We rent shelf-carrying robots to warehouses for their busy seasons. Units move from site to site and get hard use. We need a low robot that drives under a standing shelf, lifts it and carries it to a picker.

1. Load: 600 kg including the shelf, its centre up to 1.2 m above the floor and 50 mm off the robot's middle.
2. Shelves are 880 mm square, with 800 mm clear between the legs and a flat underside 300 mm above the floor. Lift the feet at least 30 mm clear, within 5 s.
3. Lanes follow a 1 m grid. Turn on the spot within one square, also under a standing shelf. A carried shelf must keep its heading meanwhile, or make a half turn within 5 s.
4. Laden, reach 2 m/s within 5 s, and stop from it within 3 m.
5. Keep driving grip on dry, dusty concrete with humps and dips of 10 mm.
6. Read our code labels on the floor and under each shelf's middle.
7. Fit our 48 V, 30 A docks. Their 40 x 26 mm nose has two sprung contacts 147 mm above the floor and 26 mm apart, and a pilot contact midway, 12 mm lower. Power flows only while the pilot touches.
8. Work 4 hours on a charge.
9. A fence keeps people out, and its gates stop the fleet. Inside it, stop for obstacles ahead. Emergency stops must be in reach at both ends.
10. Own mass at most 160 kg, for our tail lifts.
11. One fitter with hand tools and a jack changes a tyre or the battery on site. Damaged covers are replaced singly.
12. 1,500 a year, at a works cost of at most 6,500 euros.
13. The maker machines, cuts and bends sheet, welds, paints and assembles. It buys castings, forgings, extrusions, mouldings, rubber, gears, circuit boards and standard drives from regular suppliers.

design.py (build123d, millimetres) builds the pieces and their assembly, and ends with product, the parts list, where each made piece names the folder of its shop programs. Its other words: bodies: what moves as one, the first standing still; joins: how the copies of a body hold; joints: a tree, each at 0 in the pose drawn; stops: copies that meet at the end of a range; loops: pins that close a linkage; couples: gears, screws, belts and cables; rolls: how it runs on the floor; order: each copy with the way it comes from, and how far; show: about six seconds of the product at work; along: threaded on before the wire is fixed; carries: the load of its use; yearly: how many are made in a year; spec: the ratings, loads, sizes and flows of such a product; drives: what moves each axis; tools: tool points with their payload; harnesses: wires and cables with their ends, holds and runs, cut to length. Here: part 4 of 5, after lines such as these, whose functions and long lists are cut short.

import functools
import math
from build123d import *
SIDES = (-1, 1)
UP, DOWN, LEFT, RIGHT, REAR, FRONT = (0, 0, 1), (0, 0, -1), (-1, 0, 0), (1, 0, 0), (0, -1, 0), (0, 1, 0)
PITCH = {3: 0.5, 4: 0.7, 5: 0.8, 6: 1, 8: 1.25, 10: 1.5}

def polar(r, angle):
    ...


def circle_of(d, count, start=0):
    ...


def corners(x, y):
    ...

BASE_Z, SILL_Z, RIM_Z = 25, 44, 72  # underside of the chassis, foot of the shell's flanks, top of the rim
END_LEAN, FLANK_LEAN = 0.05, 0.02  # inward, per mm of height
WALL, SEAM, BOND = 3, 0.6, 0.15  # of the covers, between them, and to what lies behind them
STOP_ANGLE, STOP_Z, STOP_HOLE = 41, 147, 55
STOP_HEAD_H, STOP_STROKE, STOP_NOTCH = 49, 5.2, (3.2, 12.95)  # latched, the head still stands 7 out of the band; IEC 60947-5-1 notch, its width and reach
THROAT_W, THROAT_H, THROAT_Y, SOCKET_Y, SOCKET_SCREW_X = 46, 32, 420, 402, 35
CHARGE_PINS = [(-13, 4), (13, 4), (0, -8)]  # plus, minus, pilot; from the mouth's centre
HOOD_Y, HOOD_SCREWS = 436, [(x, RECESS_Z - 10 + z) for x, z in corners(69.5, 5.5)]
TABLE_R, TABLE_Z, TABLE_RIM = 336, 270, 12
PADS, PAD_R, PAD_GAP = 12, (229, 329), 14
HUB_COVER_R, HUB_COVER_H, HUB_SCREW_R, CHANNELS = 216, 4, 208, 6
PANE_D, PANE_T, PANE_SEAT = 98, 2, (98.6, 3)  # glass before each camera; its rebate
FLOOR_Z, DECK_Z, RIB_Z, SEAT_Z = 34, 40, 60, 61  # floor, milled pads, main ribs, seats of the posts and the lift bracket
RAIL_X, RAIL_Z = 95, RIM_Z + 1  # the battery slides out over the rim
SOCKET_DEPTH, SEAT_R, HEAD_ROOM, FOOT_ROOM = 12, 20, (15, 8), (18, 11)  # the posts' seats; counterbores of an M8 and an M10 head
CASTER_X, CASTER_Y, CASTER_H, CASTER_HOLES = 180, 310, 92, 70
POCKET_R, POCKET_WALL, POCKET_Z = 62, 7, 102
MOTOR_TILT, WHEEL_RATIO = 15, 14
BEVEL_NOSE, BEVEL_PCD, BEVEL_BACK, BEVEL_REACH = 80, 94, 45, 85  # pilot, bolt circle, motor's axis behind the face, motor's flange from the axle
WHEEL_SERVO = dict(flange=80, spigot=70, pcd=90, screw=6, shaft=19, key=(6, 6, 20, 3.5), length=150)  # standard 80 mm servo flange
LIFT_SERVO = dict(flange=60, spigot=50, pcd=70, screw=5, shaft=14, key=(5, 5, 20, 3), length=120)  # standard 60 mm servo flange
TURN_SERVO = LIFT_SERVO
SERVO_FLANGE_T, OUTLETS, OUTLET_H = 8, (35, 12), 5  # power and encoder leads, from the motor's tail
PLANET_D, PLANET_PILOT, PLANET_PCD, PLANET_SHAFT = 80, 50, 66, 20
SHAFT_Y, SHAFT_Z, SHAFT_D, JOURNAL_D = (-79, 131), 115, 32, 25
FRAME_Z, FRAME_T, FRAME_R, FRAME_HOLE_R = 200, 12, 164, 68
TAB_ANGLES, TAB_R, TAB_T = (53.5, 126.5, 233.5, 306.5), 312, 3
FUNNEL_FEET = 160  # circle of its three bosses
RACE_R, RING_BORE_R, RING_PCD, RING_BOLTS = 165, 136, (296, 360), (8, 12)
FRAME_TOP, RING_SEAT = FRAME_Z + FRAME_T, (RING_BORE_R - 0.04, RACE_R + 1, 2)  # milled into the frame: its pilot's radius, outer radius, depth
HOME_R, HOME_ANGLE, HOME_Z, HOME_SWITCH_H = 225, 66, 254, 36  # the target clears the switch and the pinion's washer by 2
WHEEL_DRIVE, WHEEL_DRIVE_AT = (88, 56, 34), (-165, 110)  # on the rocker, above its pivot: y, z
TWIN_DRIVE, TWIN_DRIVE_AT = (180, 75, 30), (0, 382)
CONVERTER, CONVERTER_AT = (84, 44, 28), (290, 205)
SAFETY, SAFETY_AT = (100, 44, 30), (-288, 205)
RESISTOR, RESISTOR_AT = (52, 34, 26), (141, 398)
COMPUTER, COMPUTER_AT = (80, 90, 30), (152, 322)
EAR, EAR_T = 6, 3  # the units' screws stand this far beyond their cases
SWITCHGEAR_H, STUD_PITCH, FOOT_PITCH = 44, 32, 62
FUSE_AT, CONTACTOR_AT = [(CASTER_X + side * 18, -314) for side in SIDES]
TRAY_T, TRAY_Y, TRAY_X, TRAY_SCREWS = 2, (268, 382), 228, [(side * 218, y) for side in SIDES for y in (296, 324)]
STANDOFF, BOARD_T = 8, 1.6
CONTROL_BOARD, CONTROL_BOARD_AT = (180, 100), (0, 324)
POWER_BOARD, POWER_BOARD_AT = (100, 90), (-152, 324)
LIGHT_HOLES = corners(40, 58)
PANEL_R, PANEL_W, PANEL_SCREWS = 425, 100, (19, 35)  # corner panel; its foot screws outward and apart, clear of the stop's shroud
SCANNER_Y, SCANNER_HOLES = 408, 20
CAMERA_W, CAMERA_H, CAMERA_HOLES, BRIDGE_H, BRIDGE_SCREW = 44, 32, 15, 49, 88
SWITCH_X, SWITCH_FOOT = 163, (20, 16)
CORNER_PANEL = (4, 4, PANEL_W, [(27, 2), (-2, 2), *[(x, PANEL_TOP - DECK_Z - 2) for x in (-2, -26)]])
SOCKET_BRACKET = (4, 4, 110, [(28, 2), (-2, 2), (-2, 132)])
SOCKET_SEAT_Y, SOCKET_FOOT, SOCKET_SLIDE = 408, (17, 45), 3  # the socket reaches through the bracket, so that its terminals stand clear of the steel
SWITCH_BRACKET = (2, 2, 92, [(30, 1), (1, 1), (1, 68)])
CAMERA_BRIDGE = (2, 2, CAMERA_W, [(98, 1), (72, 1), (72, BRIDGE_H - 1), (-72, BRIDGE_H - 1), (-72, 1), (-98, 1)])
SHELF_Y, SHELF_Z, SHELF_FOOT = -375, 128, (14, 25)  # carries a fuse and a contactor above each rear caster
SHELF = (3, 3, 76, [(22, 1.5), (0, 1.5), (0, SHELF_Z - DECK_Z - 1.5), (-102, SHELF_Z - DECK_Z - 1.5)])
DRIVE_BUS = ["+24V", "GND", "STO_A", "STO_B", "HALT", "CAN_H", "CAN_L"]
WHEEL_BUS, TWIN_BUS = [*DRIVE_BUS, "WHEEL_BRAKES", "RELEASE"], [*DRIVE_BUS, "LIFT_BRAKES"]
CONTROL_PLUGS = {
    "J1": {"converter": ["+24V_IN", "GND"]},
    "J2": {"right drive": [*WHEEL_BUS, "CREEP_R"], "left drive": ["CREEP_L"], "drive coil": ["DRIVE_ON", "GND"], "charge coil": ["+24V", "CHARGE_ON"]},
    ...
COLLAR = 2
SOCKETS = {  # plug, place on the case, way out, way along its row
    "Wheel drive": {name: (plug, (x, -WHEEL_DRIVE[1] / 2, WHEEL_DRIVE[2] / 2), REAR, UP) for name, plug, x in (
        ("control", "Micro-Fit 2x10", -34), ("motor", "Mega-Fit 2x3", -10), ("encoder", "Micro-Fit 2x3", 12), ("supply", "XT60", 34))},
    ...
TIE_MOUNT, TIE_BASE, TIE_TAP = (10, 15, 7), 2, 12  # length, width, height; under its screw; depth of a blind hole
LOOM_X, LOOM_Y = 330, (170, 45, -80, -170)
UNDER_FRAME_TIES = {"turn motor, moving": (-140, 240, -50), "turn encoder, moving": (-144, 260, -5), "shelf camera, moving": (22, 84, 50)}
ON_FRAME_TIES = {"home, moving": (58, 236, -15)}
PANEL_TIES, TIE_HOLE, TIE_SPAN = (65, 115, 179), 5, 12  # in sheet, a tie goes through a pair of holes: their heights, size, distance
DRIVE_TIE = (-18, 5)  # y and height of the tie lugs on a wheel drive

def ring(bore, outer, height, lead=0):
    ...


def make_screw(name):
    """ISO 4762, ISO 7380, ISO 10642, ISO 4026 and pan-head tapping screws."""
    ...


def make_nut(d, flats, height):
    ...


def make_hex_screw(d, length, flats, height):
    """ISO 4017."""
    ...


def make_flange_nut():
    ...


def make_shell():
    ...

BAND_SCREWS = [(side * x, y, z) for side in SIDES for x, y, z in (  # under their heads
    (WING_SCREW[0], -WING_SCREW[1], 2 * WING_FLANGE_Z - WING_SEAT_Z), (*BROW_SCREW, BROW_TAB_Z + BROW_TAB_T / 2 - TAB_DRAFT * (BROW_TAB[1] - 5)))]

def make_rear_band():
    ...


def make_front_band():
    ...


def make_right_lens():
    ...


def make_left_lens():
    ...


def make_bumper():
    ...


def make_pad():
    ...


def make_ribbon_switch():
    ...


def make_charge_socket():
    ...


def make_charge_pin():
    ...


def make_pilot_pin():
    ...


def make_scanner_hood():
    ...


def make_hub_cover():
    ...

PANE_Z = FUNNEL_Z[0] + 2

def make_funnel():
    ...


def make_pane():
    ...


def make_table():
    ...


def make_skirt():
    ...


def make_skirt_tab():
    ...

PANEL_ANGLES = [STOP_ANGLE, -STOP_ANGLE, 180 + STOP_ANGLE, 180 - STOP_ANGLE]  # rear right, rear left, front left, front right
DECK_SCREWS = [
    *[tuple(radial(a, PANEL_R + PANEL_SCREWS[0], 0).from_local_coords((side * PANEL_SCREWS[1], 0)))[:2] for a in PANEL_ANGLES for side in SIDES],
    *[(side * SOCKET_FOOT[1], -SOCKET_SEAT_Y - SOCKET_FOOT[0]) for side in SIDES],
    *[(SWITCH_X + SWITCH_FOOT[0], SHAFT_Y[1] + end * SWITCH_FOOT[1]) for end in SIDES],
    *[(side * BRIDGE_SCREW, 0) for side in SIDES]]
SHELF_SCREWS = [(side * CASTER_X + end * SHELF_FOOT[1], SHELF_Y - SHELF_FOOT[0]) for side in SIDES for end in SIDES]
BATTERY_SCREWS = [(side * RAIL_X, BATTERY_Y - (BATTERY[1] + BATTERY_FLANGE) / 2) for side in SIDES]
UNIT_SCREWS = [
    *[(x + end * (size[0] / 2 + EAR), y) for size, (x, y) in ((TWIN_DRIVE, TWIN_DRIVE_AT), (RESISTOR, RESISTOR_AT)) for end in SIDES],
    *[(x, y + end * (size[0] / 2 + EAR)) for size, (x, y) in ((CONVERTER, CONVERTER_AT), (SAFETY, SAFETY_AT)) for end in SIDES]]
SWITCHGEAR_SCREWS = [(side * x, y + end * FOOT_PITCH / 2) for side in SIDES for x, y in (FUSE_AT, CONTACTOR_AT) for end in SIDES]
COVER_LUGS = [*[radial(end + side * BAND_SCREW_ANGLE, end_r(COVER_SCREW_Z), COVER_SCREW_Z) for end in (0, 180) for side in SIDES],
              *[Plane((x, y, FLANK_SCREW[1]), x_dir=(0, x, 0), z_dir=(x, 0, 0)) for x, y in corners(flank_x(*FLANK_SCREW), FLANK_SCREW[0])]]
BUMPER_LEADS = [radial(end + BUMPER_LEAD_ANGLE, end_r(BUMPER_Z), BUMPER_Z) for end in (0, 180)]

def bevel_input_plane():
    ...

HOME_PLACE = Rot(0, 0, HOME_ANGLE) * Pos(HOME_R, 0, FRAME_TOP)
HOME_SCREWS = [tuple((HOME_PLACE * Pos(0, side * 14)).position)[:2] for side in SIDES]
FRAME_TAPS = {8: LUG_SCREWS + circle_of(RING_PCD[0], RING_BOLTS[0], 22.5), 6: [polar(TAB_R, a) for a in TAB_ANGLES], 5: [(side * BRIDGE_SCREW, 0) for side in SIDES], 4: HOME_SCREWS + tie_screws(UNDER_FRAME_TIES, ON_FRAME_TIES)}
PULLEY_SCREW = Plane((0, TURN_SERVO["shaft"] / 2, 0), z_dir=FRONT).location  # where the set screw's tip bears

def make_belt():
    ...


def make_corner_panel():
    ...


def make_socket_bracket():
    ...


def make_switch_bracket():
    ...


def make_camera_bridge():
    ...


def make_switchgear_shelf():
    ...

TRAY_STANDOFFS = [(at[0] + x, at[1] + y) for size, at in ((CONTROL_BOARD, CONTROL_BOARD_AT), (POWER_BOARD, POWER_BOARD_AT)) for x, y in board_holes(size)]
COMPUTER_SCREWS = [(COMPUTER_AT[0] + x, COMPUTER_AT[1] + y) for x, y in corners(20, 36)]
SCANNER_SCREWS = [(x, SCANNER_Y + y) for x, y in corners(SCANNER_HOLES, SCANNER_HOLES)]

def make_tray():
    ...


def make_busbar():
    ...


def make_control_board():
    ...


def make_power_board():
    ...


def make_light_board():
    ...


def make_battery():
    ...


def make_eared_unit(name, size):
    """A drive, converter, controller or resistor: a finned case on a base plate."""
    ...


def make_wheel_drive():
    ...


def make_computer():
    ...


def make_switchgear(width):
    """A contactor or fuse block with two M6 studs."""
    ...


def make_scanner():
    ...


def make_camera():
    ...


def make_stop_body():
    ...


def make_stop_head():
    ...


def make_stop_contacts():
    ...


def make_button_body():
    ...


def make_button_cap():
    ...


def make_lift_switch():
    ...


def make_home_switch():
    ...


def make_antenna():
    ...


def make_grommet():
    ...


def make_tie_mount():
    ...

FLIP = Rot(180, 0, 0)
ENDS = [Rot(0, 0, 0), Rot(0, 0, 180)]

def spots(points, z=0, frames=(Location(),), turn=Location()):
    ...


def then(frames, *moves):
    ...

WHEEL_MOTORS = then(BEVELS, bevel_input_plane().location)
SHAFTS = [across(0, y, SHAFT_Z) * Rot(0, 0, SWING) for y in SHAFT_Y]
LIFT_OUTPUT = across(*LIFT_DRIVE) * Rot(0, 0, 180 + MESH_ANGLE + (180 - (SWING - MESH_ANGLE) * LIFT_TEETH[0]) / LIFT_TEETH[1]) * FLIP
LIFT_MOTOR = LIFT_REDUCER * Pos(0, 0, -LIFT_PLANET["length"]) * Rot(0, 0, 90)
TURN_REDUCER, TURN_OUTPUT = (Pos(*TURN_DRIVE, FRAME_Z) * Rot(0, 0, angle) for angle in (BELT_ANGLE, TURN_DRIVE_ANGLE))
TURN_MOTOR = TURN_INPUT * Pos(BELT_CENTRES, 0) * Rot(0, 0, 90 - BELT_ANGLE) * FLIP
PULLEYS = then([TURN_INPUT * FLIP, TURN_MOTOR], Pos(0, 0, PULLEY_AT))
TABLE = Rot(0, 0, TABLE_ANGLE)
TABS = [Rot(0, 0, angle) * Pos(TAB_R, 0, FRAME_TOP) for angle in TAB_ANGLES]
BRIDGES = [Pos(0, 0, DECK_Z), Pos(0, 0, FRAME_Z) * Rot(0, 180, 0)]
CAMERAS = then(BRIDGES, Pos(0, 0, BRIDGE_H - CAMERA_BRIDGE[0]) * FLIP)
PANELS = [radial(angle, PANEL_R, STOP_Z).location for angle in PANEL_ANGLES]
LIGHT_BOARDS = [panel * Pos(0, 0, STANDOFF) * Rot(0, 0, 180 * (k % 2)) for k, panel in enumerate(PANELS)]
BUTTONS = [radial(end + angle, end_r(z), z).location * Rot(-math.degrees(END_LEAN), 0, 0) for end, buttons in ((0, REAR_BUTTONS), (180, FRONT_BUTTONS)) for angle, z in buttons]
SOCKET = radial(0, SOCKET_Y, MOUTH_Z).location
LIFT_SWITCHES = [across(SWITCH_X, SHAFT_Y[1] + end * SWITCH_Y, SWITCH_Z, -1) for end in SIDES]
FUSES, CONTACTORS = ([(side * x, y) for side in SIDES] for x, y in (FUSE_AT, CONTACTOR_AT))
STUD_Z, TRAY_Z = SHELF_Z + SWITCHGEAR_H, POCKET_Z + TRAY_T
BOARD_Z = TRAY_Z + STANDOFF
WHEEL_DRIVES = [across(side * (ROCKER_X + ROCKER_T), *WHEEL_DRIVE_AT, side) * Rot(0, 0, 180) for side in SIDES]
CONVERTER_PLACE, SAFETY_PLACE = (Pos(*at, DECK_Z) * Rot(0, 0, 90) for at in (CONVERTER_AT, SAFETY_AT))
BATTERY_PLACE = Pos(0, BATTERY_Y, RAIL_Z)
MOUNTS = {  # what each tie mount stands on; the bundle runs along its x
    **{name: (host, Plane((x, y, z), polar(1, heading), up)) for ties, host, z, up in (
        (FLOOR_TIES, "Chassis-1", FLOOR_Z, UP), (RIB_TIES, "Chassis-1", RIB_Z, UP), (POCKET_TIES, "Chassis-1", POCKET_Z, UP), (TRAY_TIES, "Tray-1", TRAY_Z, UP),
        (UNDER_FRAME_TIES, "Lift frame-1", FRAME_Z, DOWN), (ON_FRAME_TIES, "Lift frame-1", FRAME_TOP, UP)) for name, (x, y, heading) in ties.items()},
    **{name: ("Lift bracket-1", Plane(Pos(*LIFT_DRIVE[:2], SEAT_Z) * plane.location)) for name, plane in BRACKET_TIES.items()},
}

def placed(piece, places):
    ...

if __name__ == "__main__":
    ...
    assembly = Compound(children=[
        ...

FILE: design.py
        *placed(make_screw("ISO4026 M4x6"), then(PULLEYS, PULLEY_SCREW * Pos(0, 0, 6))),  # Pulley screw
        *placed(make_belt(), PULLEYS[:1]),  # Belt
        *placed(make_table(), [TABLE]),  # Table
        *placed(make_screw("ISO4762 M8x30"), spots(circle_of(RING_PCD[1], RING_BOLTS[1], 15), TABLE_Z - HEAD_ROOM[1] - 1, [TABLE])),  # Table screw
        *placed(make_hex_screw(6, 8, 10, 4), spots([polar(HOME_R, HOME_ANGLE)], HOME_Z, turn=FLIP)),  # Home target
        *placed(make_pad(), [TABLE * Pos(0, 0, TABLE_Z) * Rot(0, 0, 360 * (k + 0.5) / PADS) for k in range(PADS)]),  # Pad
        *placed(make_hub_cover(), [TABLE * Pos(0, 0, TABLE_Z)]),  # Hub cover
        *placed(make_screw("ISO7380 M4x10"), spots(circle_of(2 * HUB_SCREW_R, CHANNELS, 30), TABLE_Z + 2, [TABLE])),  # Hub cover screw
        *placed(make_funnel(), [Pos()]),  # Funnel
        *placed(make_screw("TAPPING 3.9x22"), spots(circle_of(FUNNEL_FEET, 3, 90), FRAME_Z, turn=FLIP)),  # Funnel screw
        *placed(make_skirt(), [Pos()]),  # Skirt
        *placed(make_skirt_tab(), TABS),  # Skirt tab
        *placed(make_screw("ISO4762 M6x12"), then(TABS, Pos(0, 0, TAB_T))),  # Skirt screw
        # Sensors
        *placed(make_camera_bridge(), BRIDGES),  # Camera bridge
        *placed(make_camera(), CAMERAS),  # Camera
        *placed(ring(18, 88, 10), then(CAMERAS, Pos(0, 0, CAMERA_H))),  # Ring light
        *placed(make_pane(), [Pos(0, 0, BASE_Z + PANE_SEAT[1] - PANE_T), Pos(0, 0, PANE_Z)]),  # Pane
        *placed(make_screw("ISO7380 M4x8"), spots(corners(CAMERA_HOLES, CAMERA_HOLES), BRIDGE_H, BRIDGES)),  # Camera screw
        *placed(make_screw("ISO4762 M5x12"), spots(FRAME_TAPS[5], CAMERA_BRIDGE[0], BRIDGES[1:])),  # Bridge screw
        *placed(make_scanner(), [Pos(0, SCANNER_Y, TRAY_Z)]),  # Scanner
        *placed(make_screw("ISO7380 M4x8"), spots(SCANNER_SCREWS, POCKET_Z, turn=FLIP)),  # Scanner screw
        *placed(make_switch_bracket(), [Pos(SWITCH_X, SHAFT_Y[1], DECK_Z)]),  # Switch bracket
        *placed(make_lift_switch(), LIFT_SWITCHES),  # Lift switch
        *placed(make_nut(8, 13, 3), then(LIFT_SWITCHES, Pos(), Pos(0, 0, -SWITCH_BRACKET[0] - 3))),  # Lift switch nut
        *placed(make_home_switch(), [HOME_PLACE]),  # Home switch
        *placed(make_screw("ISO4762 M4x12"), spots(HOME_SCREWS, FRAME_TOP + EAR_T)),  # Home switch screw
        # Supply and control
        *placed(make_battery(), [BATTERY_PLACE]),  # Battery
        *placed(make_screw("ISO4762 M6x16"), spots(BATTERY_SCREWS, RAIL_Z + EAR_T)),  # Battery screw
        *placed(make_switchgear_shelf(), spots([(side * CASTER_X, SHELF_Y) for side in SIDES], DECK_Z, turn=Rot(0, 0, -90))),  # Switchgear shelf
        *placed(make_screw("ISO4762 M5x12"), spots(SHELF_SCREWS, DECK_Z + SHELF[0])),  # Shelf screw
        *placed(make_switchgear(22), spots(FUSES, SHELF_Z)),  # Fuse block
        *placed(make_switchgear(40), spots(CONTACTORS, SHELF_Z)),  # Contactor
        *placed(make_screw("ISO4762 M4x8"), spots(SWITCHGEAR_SCREWS, SHELF_Z + EAR_T)),  # Switchgear screw
        *placed(make_busbar(), [Pos(side * (FUSE_AT[0] + CONTACTOR_AT[0]) / 2, FUSE_AT[1] + STUD_PITCH / 2, STUD_Z) for side in SIDES]),  # Busbar
        *placed(make_flange_nut(), then(spots(FUSES + CONTACTORS, STUD_Z), Pos(0, STUD_PITCH / 2, 2), Pos(0, -STUD_PITCH / 2, 1))),  # Stud nut
        *placed(make_wheel_drive(), WHEEL_DRIVES),  # Wheel drive
        *placed(make_screw("ISO4762 M4x12"), spots([(end * (WHEEL_DRIVE[0] / 2 + EAR), 0) for end in SIDES], EAR_T, WHEEL_DRIVES)),  # Wheel drive screw
        *placed(make_eared_unit("Twin drive", TWIN_DRIVE), [Pos(*TWIN_DRIVE_AT, DECK_Z)]),  # Twin drive
        *placed(make_eared_unit("Converter", CONVERTER), [CONVERTER_PLACE]),  # Converter
        *placed(make_eared_unit("Safety controller", SAFETY), [SAFETY_PLACE]),  # Safety controller
        *placed(make_eared_unit("Brake resistor", RESISTOR), [Pos(*RESISTOR_AT, DECK_Z)]),  # Brake resistor
        *placed(make_screw("ISO4762 M4x12"), spots(UNIT_SCREWS, DECK_Z + EAR_T)),  # Unit screw
        *placed(make_tray(), [Pos(0, 0, POCKET_Z)]),  # Tray
        *placed(make_screw("ISO4762 M5x10"), spots(TRAY_SCREWS, TRAY_Z)),  # Tray screw
        *placed(ring(3, 4.2, STANDOFF + CORNER_PANEL[0]), spots(LIGHT_HOLES, -CORNER_PANEL[0], PANELS)),  # Panel standoff
        *placed(ring(3, 4.2, STANDOFF + TRAY_T), spots(TRAY_STANDOFFS + COMPUTER_SCREWS, POCKET_Z)),  # Standoff
        *placed(make_control_board(), [Pos(*CONTROL_BOARD_AT, BOARD_Z)]),  # Control board
        *placed(make_power_board(), [Pos(*POWER_BOARD_AT, BOARD_Z)]),  # Power board
        *placed(make_light_board(), LIGHT_BOARDS),  # Light board
        *placed(make_computer(), [Pos(*COMPUTER_AT, BOARD_Z)]),  # Computer
        *placed(make_screw("ISO7380 M3x6"), spots(LIGHT_HOLES, STANDOFF + BOARD_T, PANELS) + spots(TRAY_STANDOFFS + COMPUTER_SCREWS, BOARD_Z + BOARD_T)),  # Board screw
        *placed(make_corner_panel(), [Rot(0, 0, angle - 90) * Pos(PANEL_R, 0, DECK_Z) for angle in PANEL_ANGLES]),  # Corner panel
        *placed(make_screw("ISO4762 M5x12"), spots(DECK_SCREWS[:-4], DECK_Z + CORNER_PANEL[0]) + spots(DECK_SCREWS[-4:], DECK_Z + CAMERA_BRIDGE[0])),  # Deck screw
        *placed(make_stop_body(), PANELS[::2]),  # Stop button
        *placed(make_stop_head(), PANELS[::2]),  # Stop head
        *placed(ring(22, 29, 6), then(PANELS[::2], Pos(0, 0, -CORNER_PANEL[0] - 6))),  # Stop nut
        *placed(make_stop_contacts(), PANELS[::2]),  # Stop contacts
        *placed(make_socket_bracket(), [Pos(0, -SOCKET_SEAT_Y, DECK_Z) * Rot(0, 0, -90)]),  # Socket bracket
        *placed(make_charge_socket(), [Pos()]),  # Charge socket
        *placed(make_charge_pin(), spots(CHARGE_PINS[:2], WALL, [SOCKET])),  # Charge pin
        *placed(make_pilot_pin(), spots(CHARGE_PINS[2:], WALL, [SOCKET])),  # Pilot pin
        *placed(make_nut(5, 8, 4.7), spots(CHARGE_PINS, -4.7, [SOCKET]) + spots(CHARGE_PINS, -11.6, [SOCKET])),  # Pin nut
        *placed(ring(5.1, 9.2, 1.2), spots(CHARGE_PINS, -6.9, [SOCKET])),  # Pin washer
        *placed(make_screw("TAPPING 3.9x13"), spots([(side * SOCKET_SCREW_X, 0) for side in SIDES], SOCKET_SEAT_Y - SOCKET_Y - SOCKET_BRACKET[0], [SOCKET], FLIP)),  # Socket screw
        *placed(make_antenna(), spots([(COMPUTER_AT[0] + 28, COMPUTER_AT[1] + end * 20) for end in SIDES], BOARD_Z + COMPUTER[2])),  # Antenna
        *placed(make_tie_mount(), [plane.location for _, plane in MOUNTS.values()]),  # Tie mount
        *placed(make_screw("ISO7380 M4x10"), [plane.offset(TIE_BASE).location for _, plane in MOUNTS.values()]),  # Mount screw
        # Covers
        *placed(make_shell(), [Pos()]),  # Shell
        *placed(make_rear_band(), ENDS[:1]),  # Rear band
        *placed(make_front_band(), ENDS[1:]),  # Front band
        *placed(make_right_lens(), ENDS),  # Right lens
        *placed(make_left_lens(), ENDS),  # Left lens
        *placed(make_scanner_hood(), ENDS[1:]),  # Scanner hood
        *placed(make_screw("TAPPING 2.9x6.5"), [Plane((x, HOOD_Y + WALL, z), z_dir=FRONT).location for x, z in HOOD_SCREWS]),  # Hood screw
        *placed(make_button_body(), BUTTONS),  # Button
        *placed(make_button_cap(), BUTTONS[::2]),  # Button cap
        *placed(make_button_cap(), BUTTONS[1:2]),  # Reset cap
        *placed(make_nut(19, 22, 3), then(BUTTONS, Pos(0, 0, -WALL - 3.15))),  # Button nut
        *placed(make_screw("ISO7380 M5x12"), [lug.offset(4.75 * (END_LEAN if k < 4 else FLANK_LEAN)).location for k, lug in enumerate(COVER_LUGS)]),  # Cover screw
        *placed(make_screw("ISO7380 M5x12"), then(ENDS, *[Pos(at) for at in BAND_SCREWS])),  # Band screw
        *placed(make_grommet(), [plane.location for plane in BUMPER_LEADS]),  # Grommet
        *placed(make_bumper(), ENDS),  # Bumper
        *placed(make_ribbon_switch(), ENDS),  # Ribbon switch
    ])


# ======== The product

CASTER = "twin-wheel swivel castor 65 x 20, polyurethane on steel, 92 high, 400 kg"
SERVO_750 = "brushless servo motor 48 V 750 W, 2.39 N m, 3000 rpm, 80 mm flange, with spring brake and encoder"

SERVO_400 = "brushless servo motor 48 V 400 W, 1.27 N m, 3000 rpm, 60 mm flange, with spring brake and encoder"
BEVEL_REDUCER = "right-angle bevel planetary reducer 14:1, 100 N m, sealed flange output on two taper roller bearings"
PLANET_100 = "planetary reducer size 80, 100:1, 110 N m (176 peak), sealed, output on taper roller bearings for 5 kN radial"
PLANET_25 = "two-stage planetary reducer size 80, 25:1, 60 N m, sealed, with a keyed 14 mm input shaft on its own bearings"
SLEWING_RING = "sealed four-point ball slewing bearing 272 x 405 x 35, outer gear module 3 x 133"
CODE_CAMERA = "code-reading camera with ring light, USB 5 V 3 W"
PROXIMITY = "inductive proximity switch M8 x 1, 2 mm range, 24 V PNP, with two nuts and lead"
STOP_BUTTON = "emergency stop for a 22 mm hole, plain 40 mm mushroom, twist release, two NC contacts, with a 58 mm shroud"
PUSH_BUTTON = "panel push button 19 mm, momentary, flush, 5 A, lit 24 V"
NAVIGATOR = "fanless navigation computer 24 V 10 W with WLAN radio and two antennas"
HANDS = list(zip((1, 2), ("left", "right"), SIDES))
ROCKER_COPIES = ["Left rocker-1", "Right rocker-1"]
LINK_NAMES = [f"{end} {hand} link" for end in ("rear", "front") for hand in ("left", "right")]


def made(folder, material, finish):
    return {"folder": folder, "material": material, "finish": finish}


def bought(name, grams, material, finish, **more):
    return {"bought": name, "grams": grams, "material": material, "finish": finish, **more}


def point(frame, *at):
    return [round(v, 3) for v in (frame * Pos(*at)).position]


def way(frame, *toward):
    return [round(v, 5) for v in (frame * Pos(*toward)).position - frame.position]


def thread(d, pitch, z0, z1, male=False):
    return [{"male": male, "d": d, "pitch": pitch, "from": [0, 0, z0], "to": [0, 0, z1]}]


def tapped(d, points, z, length, frame=Location(), male=False):
    return [{"male": male, "d": d, "pitch": PITCH[d], "from": point(frame, x, y, z), "to": point(frame, x, y, z + length)} for x, y in points]


def planet_threads(planet, servo):
    return tapped(6, circle_of(PLANET_PCD, 4, 45), 0, -15) + tapped(servo["screw"], circle_of(servo["pcd"], 4, 45), -planet["length"], 15)


def shaft_thread(planet):
    return tapped(6, [(0, 0)], planet["shoulder"] + planet["seat"] - 0.5, -15.5)


BEVEL_THREADS = tapped(6, circle_of(BEVEL_PCD, 12, MOTOR_TILT), 0, -15) + tapped(6, circle_of(WHEEL_SERVO["pcd"], 4, 45), 0, 15, bevel_input_plane().location)
STUD_THREADS = tapped(6, [(0, end * STUD_PITCH / 2) for end in SIDES], SWITCHGEAR_H, 11, male=True)


def copies(name, first, last):
    return [f"{name}-{k}" for k in range(first, last + 1)]


def batch(name, count, k):
    """The k-th set of so many copies."""
    return copies(name, count * (k - 1) + 1, count * k)


def each(k, *names):
    return [f"{name}-{k}" for name in names]


def put(names, side=None, travel=40):
    step = {"put": [names] if isinstance(names, str) else names}
    return {**step, "from": list(side), "travel": travel} if side else step


def group(name, *steps):
    return {"group": name, "steps": list(steps)}


def outward(k):
    """Odd copies are on the left."""
    return LEFT if k % 2 else RIGHT


def mount_copy(name, piece="Tie mount"):
    return f"{piece}-{list(MOUNTS).index(name) + 1}"


def mount_steps(host):
    sides = {}
    for name, (on, plane) in MOUNTS.items():
        if on == host:
            sides.setdefault(tuple(way(plane.location, *UP)), []).append(name)
    return [put([mount_copy(name, piece) for name in names], side, 80) for side, names in sides.items() for piece in ("Tie mount", "Mount screw")]


def motor_steps(axis, k, frame):
    back = way(frame, 0, 0, -1)
    return [put(each(k, f"{axis} motor", f"{axis} encoder", f"{axis} rotor"), back), put(batch(f"{axis} motor screw", 4, k), back, 160)]


def reducer(axis, k):
    return each(k, f"{axis} reducer", f"{axis} reducer output", f"{axis} reducer input")


def drive_unit_steps(k):
    return [
        group(f"wheel {k}", put(f"Wheel hub-{k}"), {"put": [f"Tyre-{k}"], "in_place": "poured"}),  # injected over the hub in its mould
        group(f"drive unit {k}", put(ROCKER_COPIES[k - 1]), put(f"Pivot bush-{2 * k - 1}", outward(k + 1)), put(f"Pivot bush-{2 * k}", outward(k)),
              put(each(k, "Caster plate", "Caster fork", "Caster wheels"), DOWN, 100), put(batch("Caster screw", 4, k), DOWN, 110),
              put(reducer("Wheel", k), outward(k + 1), 60), put(batch("Wheel reducer screw", 6, k), outward(k), 80), *motor_steps("Wheel", k, WHEEL_MOTORS[k - 1]),
              put(f"@wheel {k}", outward(k), 60), put(batch("Wheel screw", 6, k), outward(k), 70), put(f"Wheel drive-{k}", outward(k)), put(batch("Wheel drive screw", 2, k), outward(k), 60)),
        put(f"@drive unit {k}", UP, 260), put(f"Pivot pin-{k}", outward(k), 140), put(f"Pivot screw-{k}", UP, 150)]


def shaft_steps(name, first, *gear):
    benches, steps = [], [put(f"{name}-1"), *gear]
    for k in (first, first + 1):
        out, limit = outward(k), [put("Limit screw-1", RIGHT)] if gear and k == first else []
        benches += [group(f"block {k}", put(f"Bearing block-{k}"), put(each(k, "Bearing outer", "Bearing inner"), out), *limit),
                    group(f"crank {k}", put(f"Crank-{k}"), put(each(k, "Link pin", "Coupler pin"), out))]
        steps += [put(f"@block {k}", out, 70), put(f"Spacer-{k}", out), put(f"Crank key-{k}", way(SHAFTS[0], 1, 0, 0)), put(f"@crank {k}", out), put(f"End washer-{k}", out, 50), put(f"End screw-{k}", out, 60)]
    return [*benches, group(name, *steps)]


def link_steps(*numbers):
    return [put([f"@link {k}" for k in numbers], outward(numbers[0]), 200), put([f"Link clip-{k + 4}" for k in numbers], outward(numbers[0]), 200)]


def panel_steps(k):
    out, inward = way(PANELS[k - 1], 0, 0, 1), way(PANELS[k - 1], 0, 0, -1)
    stop = [put(each((k + 1) // 2, "Stop button", "Stop head"), out), put(f"Stop nut-{(k + 1) // 2}", inward), put(f"Stop contacts-{(k + 1) // 2}", inward)] if k % 2 else []
    return [group(f"panel {k}", put(f"Corner panel-{k}"), put(batch("Panel standoff", 4, k), inward), *stop), put(f"@panel {k}", UP, 250), put(batch("Deck screw", 2, k), UP, 250),
            put(f"Light board-{k}", out, 80), put(batch("Board screw", 4, k), out, 60)]


def band_steps(name, k, buttons, *more):
    inward = way(ENDS[k - 1], 0, 1, 0)
    steps = [step for b in buttons for step in (put([f"Button-{b}", f"Button cap-{(b + 1) // 2}" if b % 2 else "Reset cap-1"], way(BUTTONS[b - 1], 0, 0, 1)), put(f"Button nut-{b}", way(BUTTONS[b - 1], 0, 0, -1)))]
    return group(name, put(f"{name}-1"), put(each(k, "Right lens", "Left lens"), inward, 200), *steps, *more)


# Every screw that goes into metal takes medium threadlocker; those that clamp plastics have a dry locking patch instead. Neither is listed as a join
# The battery is changed without power and with the table down: shell and rear band off, socket bracket swung aside on its leads, two screws out, and it slides out over the rim.
#   A flat one is woken by a hand charger in its own charge port, behind the rear band.
# A drive wheel is changed with the shell off and its side jacked up: six screws out, 6 outward, and down through the floor.
ORDER = [
    put("Chassis-1"), *[{"put": [f"Grommet-{k}"], "path": [way(plane.location, 0, 0, -14), [0, 0, 100]]} for k, plane in enumerate(BUMPER_LEADS, 1)], *mount_steps("Chassis-1"),
    put(copies("Dowel", 1, 5) + copies("Diamond pin", 1, 5), UP, 80), put("Pane-1", DOWN),
    *[put(each(k, "Caster plate", "Caster fork", "Caster wheels"), DOWN, 100) for k in (3, 4)],
    put(copies("Caster screw", 9, 16), DOWN, 110), put("Earth strap-1", DOWN), put("Earth strap screw-1", DOWN),
    put(copies("Post", 1, 4), UP, 80), put(copies("Foot screw", 1, 4), DOWN, 60), put(copies("Buffer", 1, 4), UP, 200),
    put(["Twin drive-1", "Brake resistor-1", "Converter-1", "Safety controller-1"], UP, 220), put(copies("Unit screw", 1, 8), UP, 220),
    *[group(f"camera {k}", put(f"Camera bridge-{k}"), put(each(k, "Camera", "Ring light"), way(CAMERAS[k - 1], 0, 0, 1), 60), put(batch("Camera screw", 4, k), way(BRIDGES[k - 1], 0, 0, 1))) for k in (1, 2)],
    put("@camera 1", UP, 220), put(batch("Deck screw", 2, 7), UP, 220),
    group("lift switches", put("Switch bracket-1"), put(copies("Lift switch", 1, 2), RIGHT), put(["Lift switch nut-1", "Lift switch nut-3"], LEFT), put(["Lift switch nut-2", "Lift switch nut-4"], RIGHT)),
    put("@lift switches", UP, 220), put(batch("Deck screw", 2, 6), UP, 220),
    put(copies("End washer", 11, 12), UP, 200), put(copies("End screw", 11, 12), UP, 200),
    # Drive units
    *drive_unit_steps(1), *drive_unit_steps(2), put(copies("Switchgear shelf", 1, 2), UP, 200), put(copies("Shelf screw", 1, 4), UP, 200),
    # Lift. It is built and lowered in a jig that holds the four blocks over their dowels.
    group("lift gearmotor", put("Lift bracket-1"), *mount_steps("Lift bracket-1"), put(reducer("Lift", 1), RIGHT, 90), put(copies("Lift reducer screw", 1, 4), LEFT, 60),
          *motor_steps("Lift", 1, LIFT_MOTOR)),
    put("@lift gearmotor", UP, 220), put(copies("Bracket screw", 1, 4), DOWN, 80),
    *shaft_steps("Rear shaft", 1),
    *shaft_steps("Front shaft", 3, put("Gear clip-2", RIGHT, 130), put("Gear key-1", way(SHAFTS[1], 1, 0, 0)), put("Lift gear-1", LEFT, 130), put("Gear clip-1", LEFT, 80)),
    *[group(f"link {k}", put(f"Link-{k}"), put([f"Link bush-{k}", f"Link bush-{k + 4}"], outward(k))) for k in range(1, 5)],
    *[group(f"coupler {k}", put(f"Coupler-{k}"), put([f"Coupler bush-{k}", f"Coupler bush-{k + 2}"], outward(k))) for k in (1, 2)],
    *[group(f"lug {k}", put(f"Lug-{k}"), put(f"Link pin-{k + 4}", outward(k))) for k in range(1, 5)],
    *[group(f"sleeve {k}", put(f"Sleeve-{k}"), put(f"Guide bush-{k}", DOWN)) for k in range(1, 5)],
    # The belt goes on with the motor plate pushed in; the plate is then drawn out, and its screws are tightened.
    group("turn motor", put("Motor plate-1"), *motor_steps("Turn", 1, TURN_MOTOR)),
    group("turn gearmotor", put(reducer("Turn", 1)), put("@turn motor", DOWN, 170), put(copies("Plate washer", 1, 4), DOWN), put(copies("Plate screw", 1, 4), DOWN),
          *[step for k in (2, 1) for step in (put(f"Pulley-{k}", DOWN), put(f"Pulley screw-{k}", way(PULLEYS[k - 1], *FRONT)))],
          {"put": ["Belt-1"], "in_place": "wound"}, put("Turn pinion key-1", way(TURN_OUTPUT, 1, 0, 0), 60)),
    group("lift", put("Lift frame-1"), *[put(f"@{name} {k}", DOWN, 70) for name in ("sleeve", "lug") for k in range(1, 5)], put(copies("Lug screw", 1, 8), DOWN, 70),
          put(copies("Sleeve clip", 1, 4), UP), *mount_steps("Lift frame-1"),
          put("Funnel-1", UP), put(copies("Funnel screw", 1, 3), DOWN, 80), put("Pane-2", UP, 60), put("@camera 2", DOWN, 60), put(copies("Bridge screw", 1, 2), DOWN, 70),
          *link_steps(2, 4), put("@Rear shaft", LEFT, 22), put("@Front shaft", LEFT, 22), *link_steps(1, 3),
          *[step for k in (1, 2) for step in (put([f"Link clip-{k}", f"Link clip-{k + 2}"], outward(k), 200), put(f"@coupler {k}", outward(k), 200), put([f"Coupler clip-{k}", f"Coupler clip-{k + 2}"], outward(k), 200))],
          put("@turn gearmotor", DOWN, 220), put(copies("Turn reducer screw", 1, 4), UP, 70)),
    put("@lift", UP, 240), put(copies("Block screw", 1, 8), DOWN, 70), put(copies("End washer", 7, 10), UP), put(copies("End screw", 7, 10), UP),
    put("Lift pinion key-1", way(LIFT_OUTPUT, 1, 0, 0), 20), put("Lift pinion-1", LEFT, 45), put("End washer-5", LEFT), put("End screw-5", LEFT),
    put(["Inner ring-1", "Outer ring-1"], UP, 60), put(copies("Ring screw", 1, RING_BOLTS[0]), UP, 60), put("Turn pinion-1", UP), put("End washer-6", UP), put("End screw-6", UP),
    put("Home switch-1", UP, 60), put(copies("Home switch screw", 1, 2), UP, 60),
    # Electrics
    group("electronics", put("Tray-1"), put(copies("Standoff", 1, 14), DOWN), put(["Control board-1", "Power board-1", "Scanner-1"], UP), put(["Computer-1", "Antenna-1", "Antenna-2"], UP),
          put(copies("Board screw", 17, 30), UP, 80), put(copies("Scanner screw", 1, 4), DOWN)),
    {"put": ["@electronics"], "path": [[0, 10, 10], [0, 0, 160]]}, put(copies("Tray screw", 1, 4), UP, 170), *mount_steps("Tray-1"),
    put(copies("Fuse block", 1, 2) + copies("Contactor", 1, 2), UP, 160), put(copies("Switchgear screw", 1, 8), UP, 160), put(copies("Busbar", 1, 2), UP, 120), put(copies("Stud nut", 1, 8)[::2], UP, 120),
    *[step for k in range(1, 5) for step in panel_steps(k)],
    put("Battery-1", REAR, 340), put(copies("Battery screw", 1, 2), UP, 160),
    group("socket", put("Charge socket-1"), put(["Charge pin-1", "Charge pin-2", "Pilot pin-1"], REAR, 90), put(copies("Pin nut", 1, 3), FRONT)),
    group("charge port", put("Socket bracket-1"), put("@socket", REAR, 100), put(copies("Socket screw", 1, 2), FRONT)), put("@charge port", UP, 220), put(batch("Deck screw", 2, 5), UP, 220),
    *[put(f"{name}-{k}", side, 170) for k, side in ((1, REAR), (2, FRONT)) for name in ("Ribbon switch", "Bumper")],
    # The looms are laid, and the nuts go onto their ring terminals
    put(copies("Stud nut", 1, 8)[1::2], UP, 120), *[{"put": names, "path": [[0, 8.5, 0], [0, 0, 120]]} for names in (copies("Pin washer", 1, 3), copies("Pin nut", 4, 6))],
    # Covers and table
    group("skirt", put("Skirt-1"), put(copies("Skirt tab", 1, 4), UP, 60)), put("@skirt", UP, 80), put(copies("Skirt screw", 1, 4), UP, 60),
    band_steps("Rear band", 1, (1, 2)), band_steps("Front band", 2, (3,), put("Scanner hood-1", REAR, 240), put(copies("Hood screw", 1, 4), FRONT)),
    *[{"put": [f"@{end} band"], "path": [way(ENDS[k - 1], 1.5, -13, 0), way(ENDS[k - 1], 0, -250, 0)], "aside": {f"Stop head-{k}": way(PANELS[2 * k - 2], 0, 0, -STOP_STROKE)}}
      for k, end in ((1, "Rear"), (2, "Front"))],  # over the latched stops
    put(copies("Band screw", 1, 2 * len(BAND_SCREWS)), UP, 220), put("Shell-1", UP, 240),
    *[put(f"Cover screw-{k + 1}", tuple(lug.z_dir)) for k, lug in enumerate(COVER_LUGS)],
    group("table", put("Table-1"), put("Home target-1", DOWN), put(copies("Pad", 1, PADS), UP)),
    put("@table", UP, 60), put(copies("Table screw", 1, RING_BOLTS[1]), UP, 60), put("Hub cover-1", UP), put(copies("Hub cover screw", 1, CHANNELS), UP),
]


def hinge(name, on, frame, **more):
    return {"name": name, "type": "hinge", "on": on, "moves": name, "at": point(frame), "axis": way(frame, 0, 0, 1), **more}


def reducer_couple(rotor, output, ratio, axis, k):
    return {"follows": rotor, "drive": output, "ratio": ratio, "between": each(k, f"{axis} reducer input", f"{axis} reducer output"), "unit": True}


def shaft_copies(first):
    return [name for k in (first, first + 1) for name in each(k, "Bearing inner", "Spacer", "Crank", "Crank key", "Link pin", "Link clip", "Coupler pin", "Coupler clip", "End washer", "End screw")]


BODIES = {
    "chassis": ["Chassis-1"],
    **{f"{hand} rocker": [ROCKER_COPIES[k - 1], *each(k, "Wheel reducer", "Wheel motor", "Wheel encoder", "Wheel drive", "Caster plate"), *batch("Pivot bush", 2, k), *batch("Wheel reducer screw", 6, k),
                          *batch("Wheel motor screw", 4, k), *batch("Wheel drive screw", 2, k), *batch("Caster screw", 4, k)] for k, hand, _ in HANDS},
    **{f"{hand} wheel": [*each(k, "Wheel reducer output", "Wheel hub", "Tyre"), *batch("Wheel screw", 6, k)] for k, hand, _ in HANDS},
    **{f"{hand} rotor": each(k, "Wheel rotor", "Wheel reducer input") for k, hand, _ in HANDS},
    **{f"swivel {k}": [f"Caster fork-{k}"] for k in range(1, 5)},
    **{f"caster {k}": [f"Caster wheels-{k}"] for k in range(1, 5)},
    "lift frame": [*each(1, "Lift frame", "Inner ring", "Turn reducer", "Turn motor", "Turn encoder", "Motor plate", "Belt", "Funnel", "Skirt", "Home switch"), *each(2, "Camera bridge", "Camera", "Ring light", "Pane"),
                   *[mount_copy(name, piece) for name in (*UNDER_FRAME_TIES, *ON_FRAME_TIES) for piece in ("Tie mount", "Mount screw")],
                   *[name for piece in ("Sleeve", "Sleeve clip", "Guide bush", "Lug", "Skirt tab", "Skirt screw", "Turn reducer screw", "Turn motor screw", "Plate washer", "Plate screw") for name in copies(piece, 1, 4)],
                   *[name for piece in ("Link pin", "Link clip", "Camera screw") for name in copies(piece, 5, 8)],
                   *copies("Lug screw", 1, 8), *copies("Ring screw", 1, RING_BOLTS[0]), *copies("Funnel screw", 1, 3), *copies("Bridge screw", 1, 2), *copies("Home switch screw", 1, 2)],
    "rear crank": ["Rear shaft-1", *shaft_copies(1)],
    "front crank": ["Front shaft-1", "Lift gear-1", "Gear key-1", "Gear clip-1", "Gear clip-2", *shaft_copies(3)],
    **{name: [f"Link-{k}", f"Link bush-{k}", f"Link bush-{k + 4}"] for k, name in enumerate(LINK_NAMES, 1)},
    **{f"{hand} coupler": [f"Coupler-{k}", f"Coupler bush-{k}", f"Coupler bush-{k + 2}"] for k, hand, _ in HANDS},
    "lift pinion": ["Lift reducer output-1", "Lift pinion-1", "Lift pinion key-1", "End washer-5", "End screw-5"],
    "lift rotor": ["Lift rotor-1", "Lift reducer input-1"],
    "turntable": [*each(1, "Outer ring", "Table", "Hub cover", "Home target"), *copies("Pad", 1, PADS), *copies("Table screw", 1, RING_BOLTS[1]), *copies("Hub cover screw", 1, CHANNELS)],
    "turn pinion": ["Turn reducer output-1", "Turn pinion-1", "Turn pinion key-1", "End washer-6", "End screw-6"],
    "turn input": each(1, "Turn reducer input", "Pulley", "Pulley screw"),
    "turn rotor": ["Turn rotor-1", *each(2, "Pulley", "Pulley screw")],
}

JOINS = [
    *[[f"Tyre-{k}", f"Wheel hub-{k}", "overmould"] for k in (1, 2)],
    *[[f"Pivot bush-{k}", ROCKER_COPIES[(k - 1) // 2], "press"] for k in range(1, 5)],
    *[[dowel, "Chassis-1", "press"] for dowel in copies("Dowel", 1, 5) + copies("Diamond pin", 1, 5)],
    *[[buffer, "Chassis-1", "glue"] for buffer in copies("Buffer", 1, 4)],
    *[[*pair, "press"] for k in range(1, 5) for pair in (
        each(k, "Bearing outer", "Bearing block"), (f"Bearing inner-{k}", "Rear shaft-1" if k < 3 else "Front shaft-1"), each(k, "Link pin", "Crank"), each(k, "Coupler pin", "Crank"),
        (f"Link pin-{k + 4}", f"Lug-{k}"), each(k, "Link bush", "Link"), (f"Link bush-{k + 4}", f"Link-{k}"), (f"Coupler bush-{k}", f"Coupler-{2 - k % 2}"),
        (f"Sleeve-{k}", "Lift frame-1"))],
    *[[f"Guide bush-{k}", f"Sleeve-{k}", "press"] for k in range(1, 5)],  # all bushes are sold oversize for an H7 seat, and are drawn as fitted
    *[[f"Skirt tab-{k}", "Skirt-1", "weld"] for k in range(1, 5)],  # TIG fillets
    *[[f"Panel standoff-{k}", f"Corner panel-{(k + 3) // 4}", "press"] for k in range(1, 17)],  # standoffs clinch themselves in; their flush heads aren't drawn
    *[[standoff, "Tray-1", "press"] for standoff in copies("Standoff", 1, 14)],
    *[[pad, "Table-1", "glue"] for pad in copies("Pad", 1, PADS)],
    *[[lens, f"{end} band-1", "glue"] for k, end in ((1, "Rear"), (2, "Front")) for lens in each(k, "Right lens", "Left lens")],
    ["Scanner hood-1", "Front band-1", "glue"],
    ["Pane-1", "Chassis-1", "glue"], ["Pane-2", "Funnel-1", "glue"],
    *[[grommet, "Chassis-1", "press"] for grommet in copies("Grommet", 1, 2)],
    *[[strip, "Chassis-1", "glue"] for k in (1, 2) for strip in each(k, "Bumper", "Ribbon switch")],
]


# ======== Wiring
# 48 V traction: battery > 40 A fuse > drive contactor > power board > a 20 A fuse for each of the three drive units (traction loom).
#   At its rating a wheel draws 18.4 A, and lift or table, which work in turn, 10 A; the controller holds the sum to 40 A.
#   These wires are silicone: bundled, 6 mm2 bears 44 A and 2.5 mm2 25 A, more than their fuses.
#   Each wheel drive feeds the wheel motor on its own rocker; the twin drive feeds lift and turn motor. Each motor has a power lead, with its brake's wires, and an encoder cable.
#   Braking charges the battery. If that is full or cut off, the twin drive's chopper holds the bus at 63 V through the brake resistor (1.5 kW; a laden stop is 1.5 kJ at most).
# 48 V charge, 30 A: pins > charge contactor > 40 A fuse > battery. The short third pin tells the control board that the robot has docked.
# 48 V auxiliary, 2 A, switched in the battery by the power button: battery > converter (signal loom).
# 24 V, 3.5 A of 4.1: converter > control board, 5 A fuse > safety controller, the drives' logic, computer, scanner, charge contactor's coil, switches, lamps and lights.
# 5 V, 1.2 A: computer > both cameras, by USB. The control board makes its own 5 V and 3.3 V.
# Stop: the safety controller reads two pulsed channels through both stop buttons, both bumpers, the scanner's CLEAR and READY and the motion controller's heartbeat.
#   For any one of them it drops HALT, and each drive brakes with its own motor, the wheels at 0.9 m/s2, which takes 2.2 s from full speed, or at 0.5 in reverse (SS1).
#   2.5 s after HALT it takes away the brakes' 24 V, and 0.1 s later both torque enables and the drive contactor's coil. So the spring brakes close on motors at rest.
# Fields: FIELD_1 and FIELD_2 choose the scanner's field by speed: 3 m with both high, as they stand if the motion controller fails, 1.9 m to 1.5 m/s, 1 m to 1 m/s, or the turning circle. WARN slows the robot before it trips.
#   For docking, queueing and passing a shelf's legs, NEAR chooses 0.15 m. The safety controller gives it only while CREEP_L and CREEP_R report both wheels under 0.3 m/s.
#   The scanner guards against obstacles. People are kept out by the field's fence, whose gates stop the fleet.
# Rescue: with a stop button latched, three seconds on a reset button give WHEEL_BRAKES and RELEASE for two minutes, without torque, and the robot can be pushed.
#   Lift and table have no release. LIFT_BRAKES comes only with the torque enables, so a shelf is lowered by the motor alone, or is forked off.
# CAN: twin drive - control board - right drive - battery - left drive, terminated in the two end units.

def socket(unit, k, frame, name, **more):
    plug, at, out, row = SOCKETS[unit][name]
    return {"on": f"{unit}-{k}", "by": plug, "at": point(frame, *(Vector(at) + Vector(out) * COLLAR)), "out": way(frame, *out), "row": way(frame, *row), **more}


def lead(on, frame, at, out, **more):
    return {"on": on, "by": "lead", "at": point(frame, *at), "out": way(frame, *out), **more}


def plug(board, ref, **more):
    return {"board": board, "ref": ref, **more}


def control(ref, **more):
    return plug("Control board-1", ref, **more)


def stud(unit, k, places):
    x, y = places[k - 1]
    return {"on": f"{unit}-{k}", "by": "ring M6", "at": [x, y - STUD_PITCH / 2, STUD_Z], "out": REAR, "row": UP}


def charge_pin(k, out):
    return {"on": f"Charge pin-{k}" if k < 3 else "Pilot pin-1", "by": "ring M5", "at": point(SOCKET, *CHARGE_PINS[k - 1], -4.7), "out": out, "row": FRONT}


def stop_contacts(k):
    frame = PANELS[2 * k - 2]
    return {"on": f"Stop contacts-{k}", "by": "ferrule", "at": point(frame, 0, 0, -47), "out": way(frame, *DOWN), "pins": {str(n): point(frame, x, y, -47) for n, (y, x) in enumerate(corners(8, 5), 1)}}


def bumper_plug(k, out, mate, **more):
    frame = BUMPER_LEADS[k - 1].location
    return {"by": "JST SM 2", "at": point(frame, 0, 0, -36), "out": way(frame, *out), "mates": mate, **more}


def ties(d, *names):
    """Holds for a bundle of that diameter."""
    return {name: {"tie": mount_copy(name), "at": point(MOUNTS[name][1].location, 0, 0, TIE_MOUNT[2] + d / 2), "along": way(MOUNTS[name][1].location, *RIGHT)} for name in names}


def panel_tie(k, z, d, outside=False):
    frame = PANELS[k - 1] * Pos(0, z - STOP_Z, d / 2 + 0.3 if outside else -CORNER_PANEL[0] - d / 2 - 0.3)
    return {"tie": f"Corner panel-{k}", "at": point(frame), "along": way(frame, *RIGHT)}


def drive_tie(k, name, d):
    """On the lug under one of a wheel drive's sockets."""
    return {"tie": f"Wheel drive-{k}", "at": point(WHEEL_DRIVES[k - 1], SOCKETS["Wheel drive"][name][1][0], DRIVE_TIE[0], WHEEL_DRIVE[2] + DRIVE_TIE[1] + d / 2), "along": UP}


def breakout(at, along):
    return {"at": at, "along": along}


def braided(*via):
    return {"via": list(via), "cover": "braid"}


def colour(net):
    return "red" if net[0] == "+" else "black" if net == "GND" else "yellow" if net.startswith("STO") else "blue"


def can(a, first, b, second):
    return {"kind": "2x0.22 twisted pair cable", "d": 3.4, "from": a, "to": b, "cores": [[net, str(first + k), str(second + k), ("yellow", "green")[k], 0.05] for k, net in enumerate(("CAN_H", "CAN_L"))]}


def first_pin(ref, user):
    users = list(CONTROL_PLUGS[ref])
    return 1 + sum(len(CONTROL_PLUGS[ref][before]) for before in users[:users.index(user)])


def fan_out(ref, *left_out):
    """A wire from each pin of a control plug to the unit that it serves."""
    amps = lambda user, net: {"drive": 1, "computer": 1, "safety": 2}.get(user.split()[-1], 0.15) if net in ("+24V", "GND", "WHEEL_BRAKES", "LIFT_BRAKES") else 0.15
    return [[net, f"{ref}.{first_pin(ref, user) + k}", f"{user}.{k + 1}", f"AWG22 {colour(net)}", amps(user, net)]
            for user, nets in CONTROL_PLUGS[ref].items() if user not in left_out for k, net in enumerate(nets) if not net.startswith("CAN")]


def sensor_cable(ref, user):
    return {"kind": "3x0.34 robot cable", "d": 3.8, "from": ref, "to": user,
            "cores": [[net, str(first_pin(ref, user) + k), str(k + 1), ("brown", "blue", "black")[k], 0.02] for k, net in enumerate(CONTROL_PLUGS[ref][user])]}


def motor_leads(name, axis, k, frame, servo, drive, sockets, size, amps, power_run, encoder_run):
    """The power lead and the encoder cable of one motor."""
    outlets = [(servo["flange"] / 2 + OUTLET_H, 0, back - servo["length"]) for back in OUTLETS]
    cores = [*[(phase, f"{size} mm2 silicone {hue}", amps) for phase, hue in zip("UVW", ("brown", "black", "grey"))], ("BRAKE+", "1.5 mm2 silicone red", 0.4), ("BRAKE-", "1.5 mm2 silicone blue", 0.4)]
    return [
        {"name": f"{name} motor lead", "after": "Home switch screw-2", "ends": {"motor": lead(f"{axis} motor-{k}", frame, outlets[0], RIGHT), "drive": socket(*drive, sockets + "motor")},
         "holds": ties(9, *[hold for hold in power_run[1:-1] if isinstance(hold, str)]), "runs": [power_run if axis == "Wheel" else braided(*power_run)],
         "wires": [[f"{name} {net}", f"motor.{pin}", f"drive.{pin}", wire, load] for pin, (net, wire, load) in enumerate(cores, 1)]},
        {"name": f"{name} encoder cable", "after": "Home switch screw-2", "ends": {"motor": lead(f"{axis} encoder-{k}", frame, outlets[1], RIGHT), "drive": socket(*drive, sockets + "encoder", keyed="by its grey housing")},
         "holds": ties(4.2, *[hold for hold in encoder_run[1:-1] if isinstance(hold, str)]), "runs": [encoder_run],
         "cables": [{"kind": "4x0.14 screened robot cable", "d": 4.2, "from": "motor", "to": "drive",
                     "cores": [[f"{name} {net}", str(pin), str(pin), hue, 0.1] for pin, (net, hue) in enumerate((("5V", "red"), ("0V", "black"), ("DATA+", "blue"), ("DATA-", "white")), 1)]}]}]


BATTERY_UNIT, TWIN_UNIT, COMPUTER_UNIT = ("Battery", 1, BATTERY_PLACE), ("Twin drive", 1, Pos(*TWIN_DRIVE_AT, DECK_Z)), ("Computer", 1, Pos(*COMPUTER_AT, BOARD_Z))
LEFT_UNIT, RIGHT_UNIT = [("Wheel drive", k, WHEEL_DRIVES[k - 1]) for k in (1, 2)]
HEAVY, BRANCH = "6 mm2 silicone", "2.5 mm2 silicone"
CAN_PIN, CREEP_PIN = DRIVE_BUS.index("CAN_H") + 1, len(WHEEL_BUS) + 1  # in a wheel drive's socket, the bus goes on after the speed signal

HARNESSES = [
    *motor_leads("Left", "Wheel", 1, WHEEL_MOTORS[0], WHEEL_SERVO, LEFT_UNIT, "", 2.5, 19, ["motor", 85, [-262, -190, 160], [-274, -181, 178], "drive"], ["motor", 130, [-272, -208, 165], [-283, -178, 186], "drive"]),
    *motor_leads("Right", "Wheel", 2, WHEEL_MOTORS[1], WHEEL_SERVO, RIGHT_UNIT, "", 2.5, 19, ["motor", 95, [262, -186, 158], [274, -166, 178], "drive"], ["motor", 148, [290, -222, 148], [310, -202, 172], [296, -182, 186], "drive"]),
    *motor_leads("Lift", "Lift", 1, LIFT_MOTOR, LIFT_SERVO, TWIN_UNIT, "lift ", 1.5, 10, ["motor", 80, "lift motor", 160, [62, 255, 68], "drive"], ["motor", 110, "lift encoder", 115, "drive"]),
    *motor_leads("Turn", "Turn", 1, TURN_MOTOR, TURN_SERVO, TWIN_UNIT, "turn ", 1.5, 10,
                 ["motor", 80, [-170, 256, 172], "turn motor, moving", 220, [-126, 192, 150], [-118, 200, 100], "turn motor", 105, "drive"],
                 ["motor", 61, "turn encoder, moving", 244, [-98, 218, 155], [-90, 206, 100], "turn encoder", 95, "drive"]),
    {"name": "Traction loom", "after": "Bumper-2",
     "ends": {"battery": socket(*BATTERY_UNIT, "discharge", keyed="female; the charge socket is male"), "fuse": stud("Fuse block", 1, FUSES), "contactor": stud("Contactor", 1, CONTACTORS),
              **{f"J{k}": plug("Power board-1", f"J{k}", keyed="by label; the outlets are alike") for k in (1, 2, 3)}, "left": socket(*LEFT_UNIT, "supply"), "right": socket(*RIGHT_UNIT, "supply")},
     "holds": {"fan": breakout([-285, 255, 100], [-1, -1.3, -0.8]), **ties(14, *[f"left flank {k}" for k in (1, 2, 3, 4)]), **ties(12, "rear left"), **ties(7, "rear power", "rear right"),
               "left corner": panel_tie(2, PANEL_TIES[0], 12, True), "right corner": panel_tie(1, PANEL_TIES[0], 7, True), "left lug": drive_tie(1, "supply", 7), "right lug": drive_tie(2, "supply", 7)},
     "runs": [["J1", 105, "fan"], ["J2", 215, [-160, 290, 160], "fan"], ["J3", 230, [-165, 308, 168], "fan"],
              braided("fan", 120, [-324, 215, 70], "left flank 1", 130, "left flank 2", 128, [-LOOM_X, -18, 60], "left flank 3", 91, "left flank 4",
                      184, [-328, -220, 54], [-322, -252, 58], [-329, -290, 56], "left corner", 195, [-215, -388, 58], "rear left"),
              ["left flank 3", 125, [-326, -122, 80], "left lug", 85, [-300, -131, 174], "left"],
              ["rear left", 145, [-85, -420, 95], "battery", 150, [-125, -395, 175], "fuse"], ["rear left", 230, [-110, -405, 85], [-175, -400, 160], "contactor"],
              ["rear left", 135, "rear power", 180, [95, -404, 48], "rear right", 155, [222, -384, 58], "right corner"],
              braided("right corner", 185, [326, -288, 58], [315, -240, 86], "right lug"), ["right lug", 85, [300, -199, 174], "right"]],
     "wires": [["BATTERY+", "battery.2", "fuse.1", f"{HEAVY} red", 40], ["+48V", "contactor.1", "J1.2", f"{HEAVY} red", 40], ["GND", "battery.1", "J1.1", f"{HEAVY} black", 40],
               *[wire for ref, hand in (("J2", "left"), ("J3", "right")) for wire in (
                   [f"+48V_{hand.upper()}", f"{ref}.2", f"{hand}.2", f"{BRANCH} red", 18.4], ["GND", f"{ref}.1", f"{hand}.1", f"{BRANCH} black", 18.4])]]},
    {"name": "Twin drive supply", "after": "Bumper-2", "ends": {"J4": plug("Power board-1", "J4", keyed="by label"), "drive": socket(*TWIN_UNIT, "supply")}, "runs": [["J4", 140, [-92, 385, 155], "drive"]],
     "wires": [["+48V_TWIN", "J4.2", "drive.2", f"{BRANCH} red", 10], ["GND", "J4.1", "drive.1", f"{BRANCH} black", 10]]},
    {"name": "Brake resistor lead", "after": "Bumper-2", "runs": [["resistor", 85, [100, 408, 104], "drive"]],
     "ends": {"resistor": lead("Brake resistor-1", Pos(*RESISTOR_AT, DECK_Z), (-18, 10, RESISTOR[2]), UP), "drive": socket(*TWIN_UNIT, "resistor")},
     "wires": [[f"CHOPPER_{pin}", f"resistor.{pin}", f"drive.{pin}", "AWG16 silicone white", 5.3] for pin in (1, 2)]},
    {"name": "Charge plus", "after": "Bumper-2", "ends": {"pin": charge_pin(1, UP), "contactor": stud("Contactor", 2, CONTACTORS)}, "runs": [["pin", 275, [40, -392, 195], [170, -388, 192], "contactor"]],
     "wires": [["CHARGER+", "pin.1", "contactor.1", f"{HEAVY} red", 30]]},
    {"name": "Charge lead", "after": "Bumper-2",
     "ends": {"pin": charge_pin(2, RIGHT), "battery": socket(*BATTERY_UNIT, "charge", keyed="male; the discharge socket is female"), "fuse": stud("Fuse block", 2, FUSES)},
     "runs": [braided("pin", 125, [52, -394, 178], [68, -418, 180], "battery"), ["battery", 145, [125, -395, 165], "fuse"]],
     "wires": [["CHARGE-", "pin.1", "battery.1", f"{HEAVY} black", 30], ["CHARGE+", "fuse.1", "battery.2", f"{HEAVY} red", 30]]},
    {"name": "Signal loom", "after": "Bumper-2",
     "ends": {**{ref: control(ref) for ref in ("J1", "J2", "J7")}, "J3": control("J3", keyed="by its black housing"),
              "converter": socket("Converter", 1, CONVERTER_PLACE, "supply"), "battery": socket(*BATTERY_UNIT, "data"), "pilot": charge_pin(3, DOWN),
              "right drive": socket(*RIGHT_UNIT, "control"), "left drive": socket(*LEFT_UNIT, "control"), "rear stop": stop_contacts(1),
              **{f"{name} coil": lead(f"Contactor-{k}", Pos(*CONTACTORS[k - 1], SHELF_Z), (0, -STUD_PITCH / 2 - 9, 20), REAR) for k, name in ((1, "drive"), (2, "charge"))},
              **{f"lift {name}": lead(f"Lift switch-{k}", LIFT_SWITCHES[k - 1], (0, 0, -22), DOWN) for k, name in ((1, "high"), (2, "low"))},
              **{name: socket("Button", k, BUTTONS[k - 1], "plug", keyed="by the housing's colour") for k, name in ((1, "power"), (2, "reset"))},
              **{f"light {k}": plug(f"Light board-{k}", "J1") for k in (1, 2, 4)}, "rear bumper": bumper_plug(1, DOWN, "Rear bumper lead.plug")},
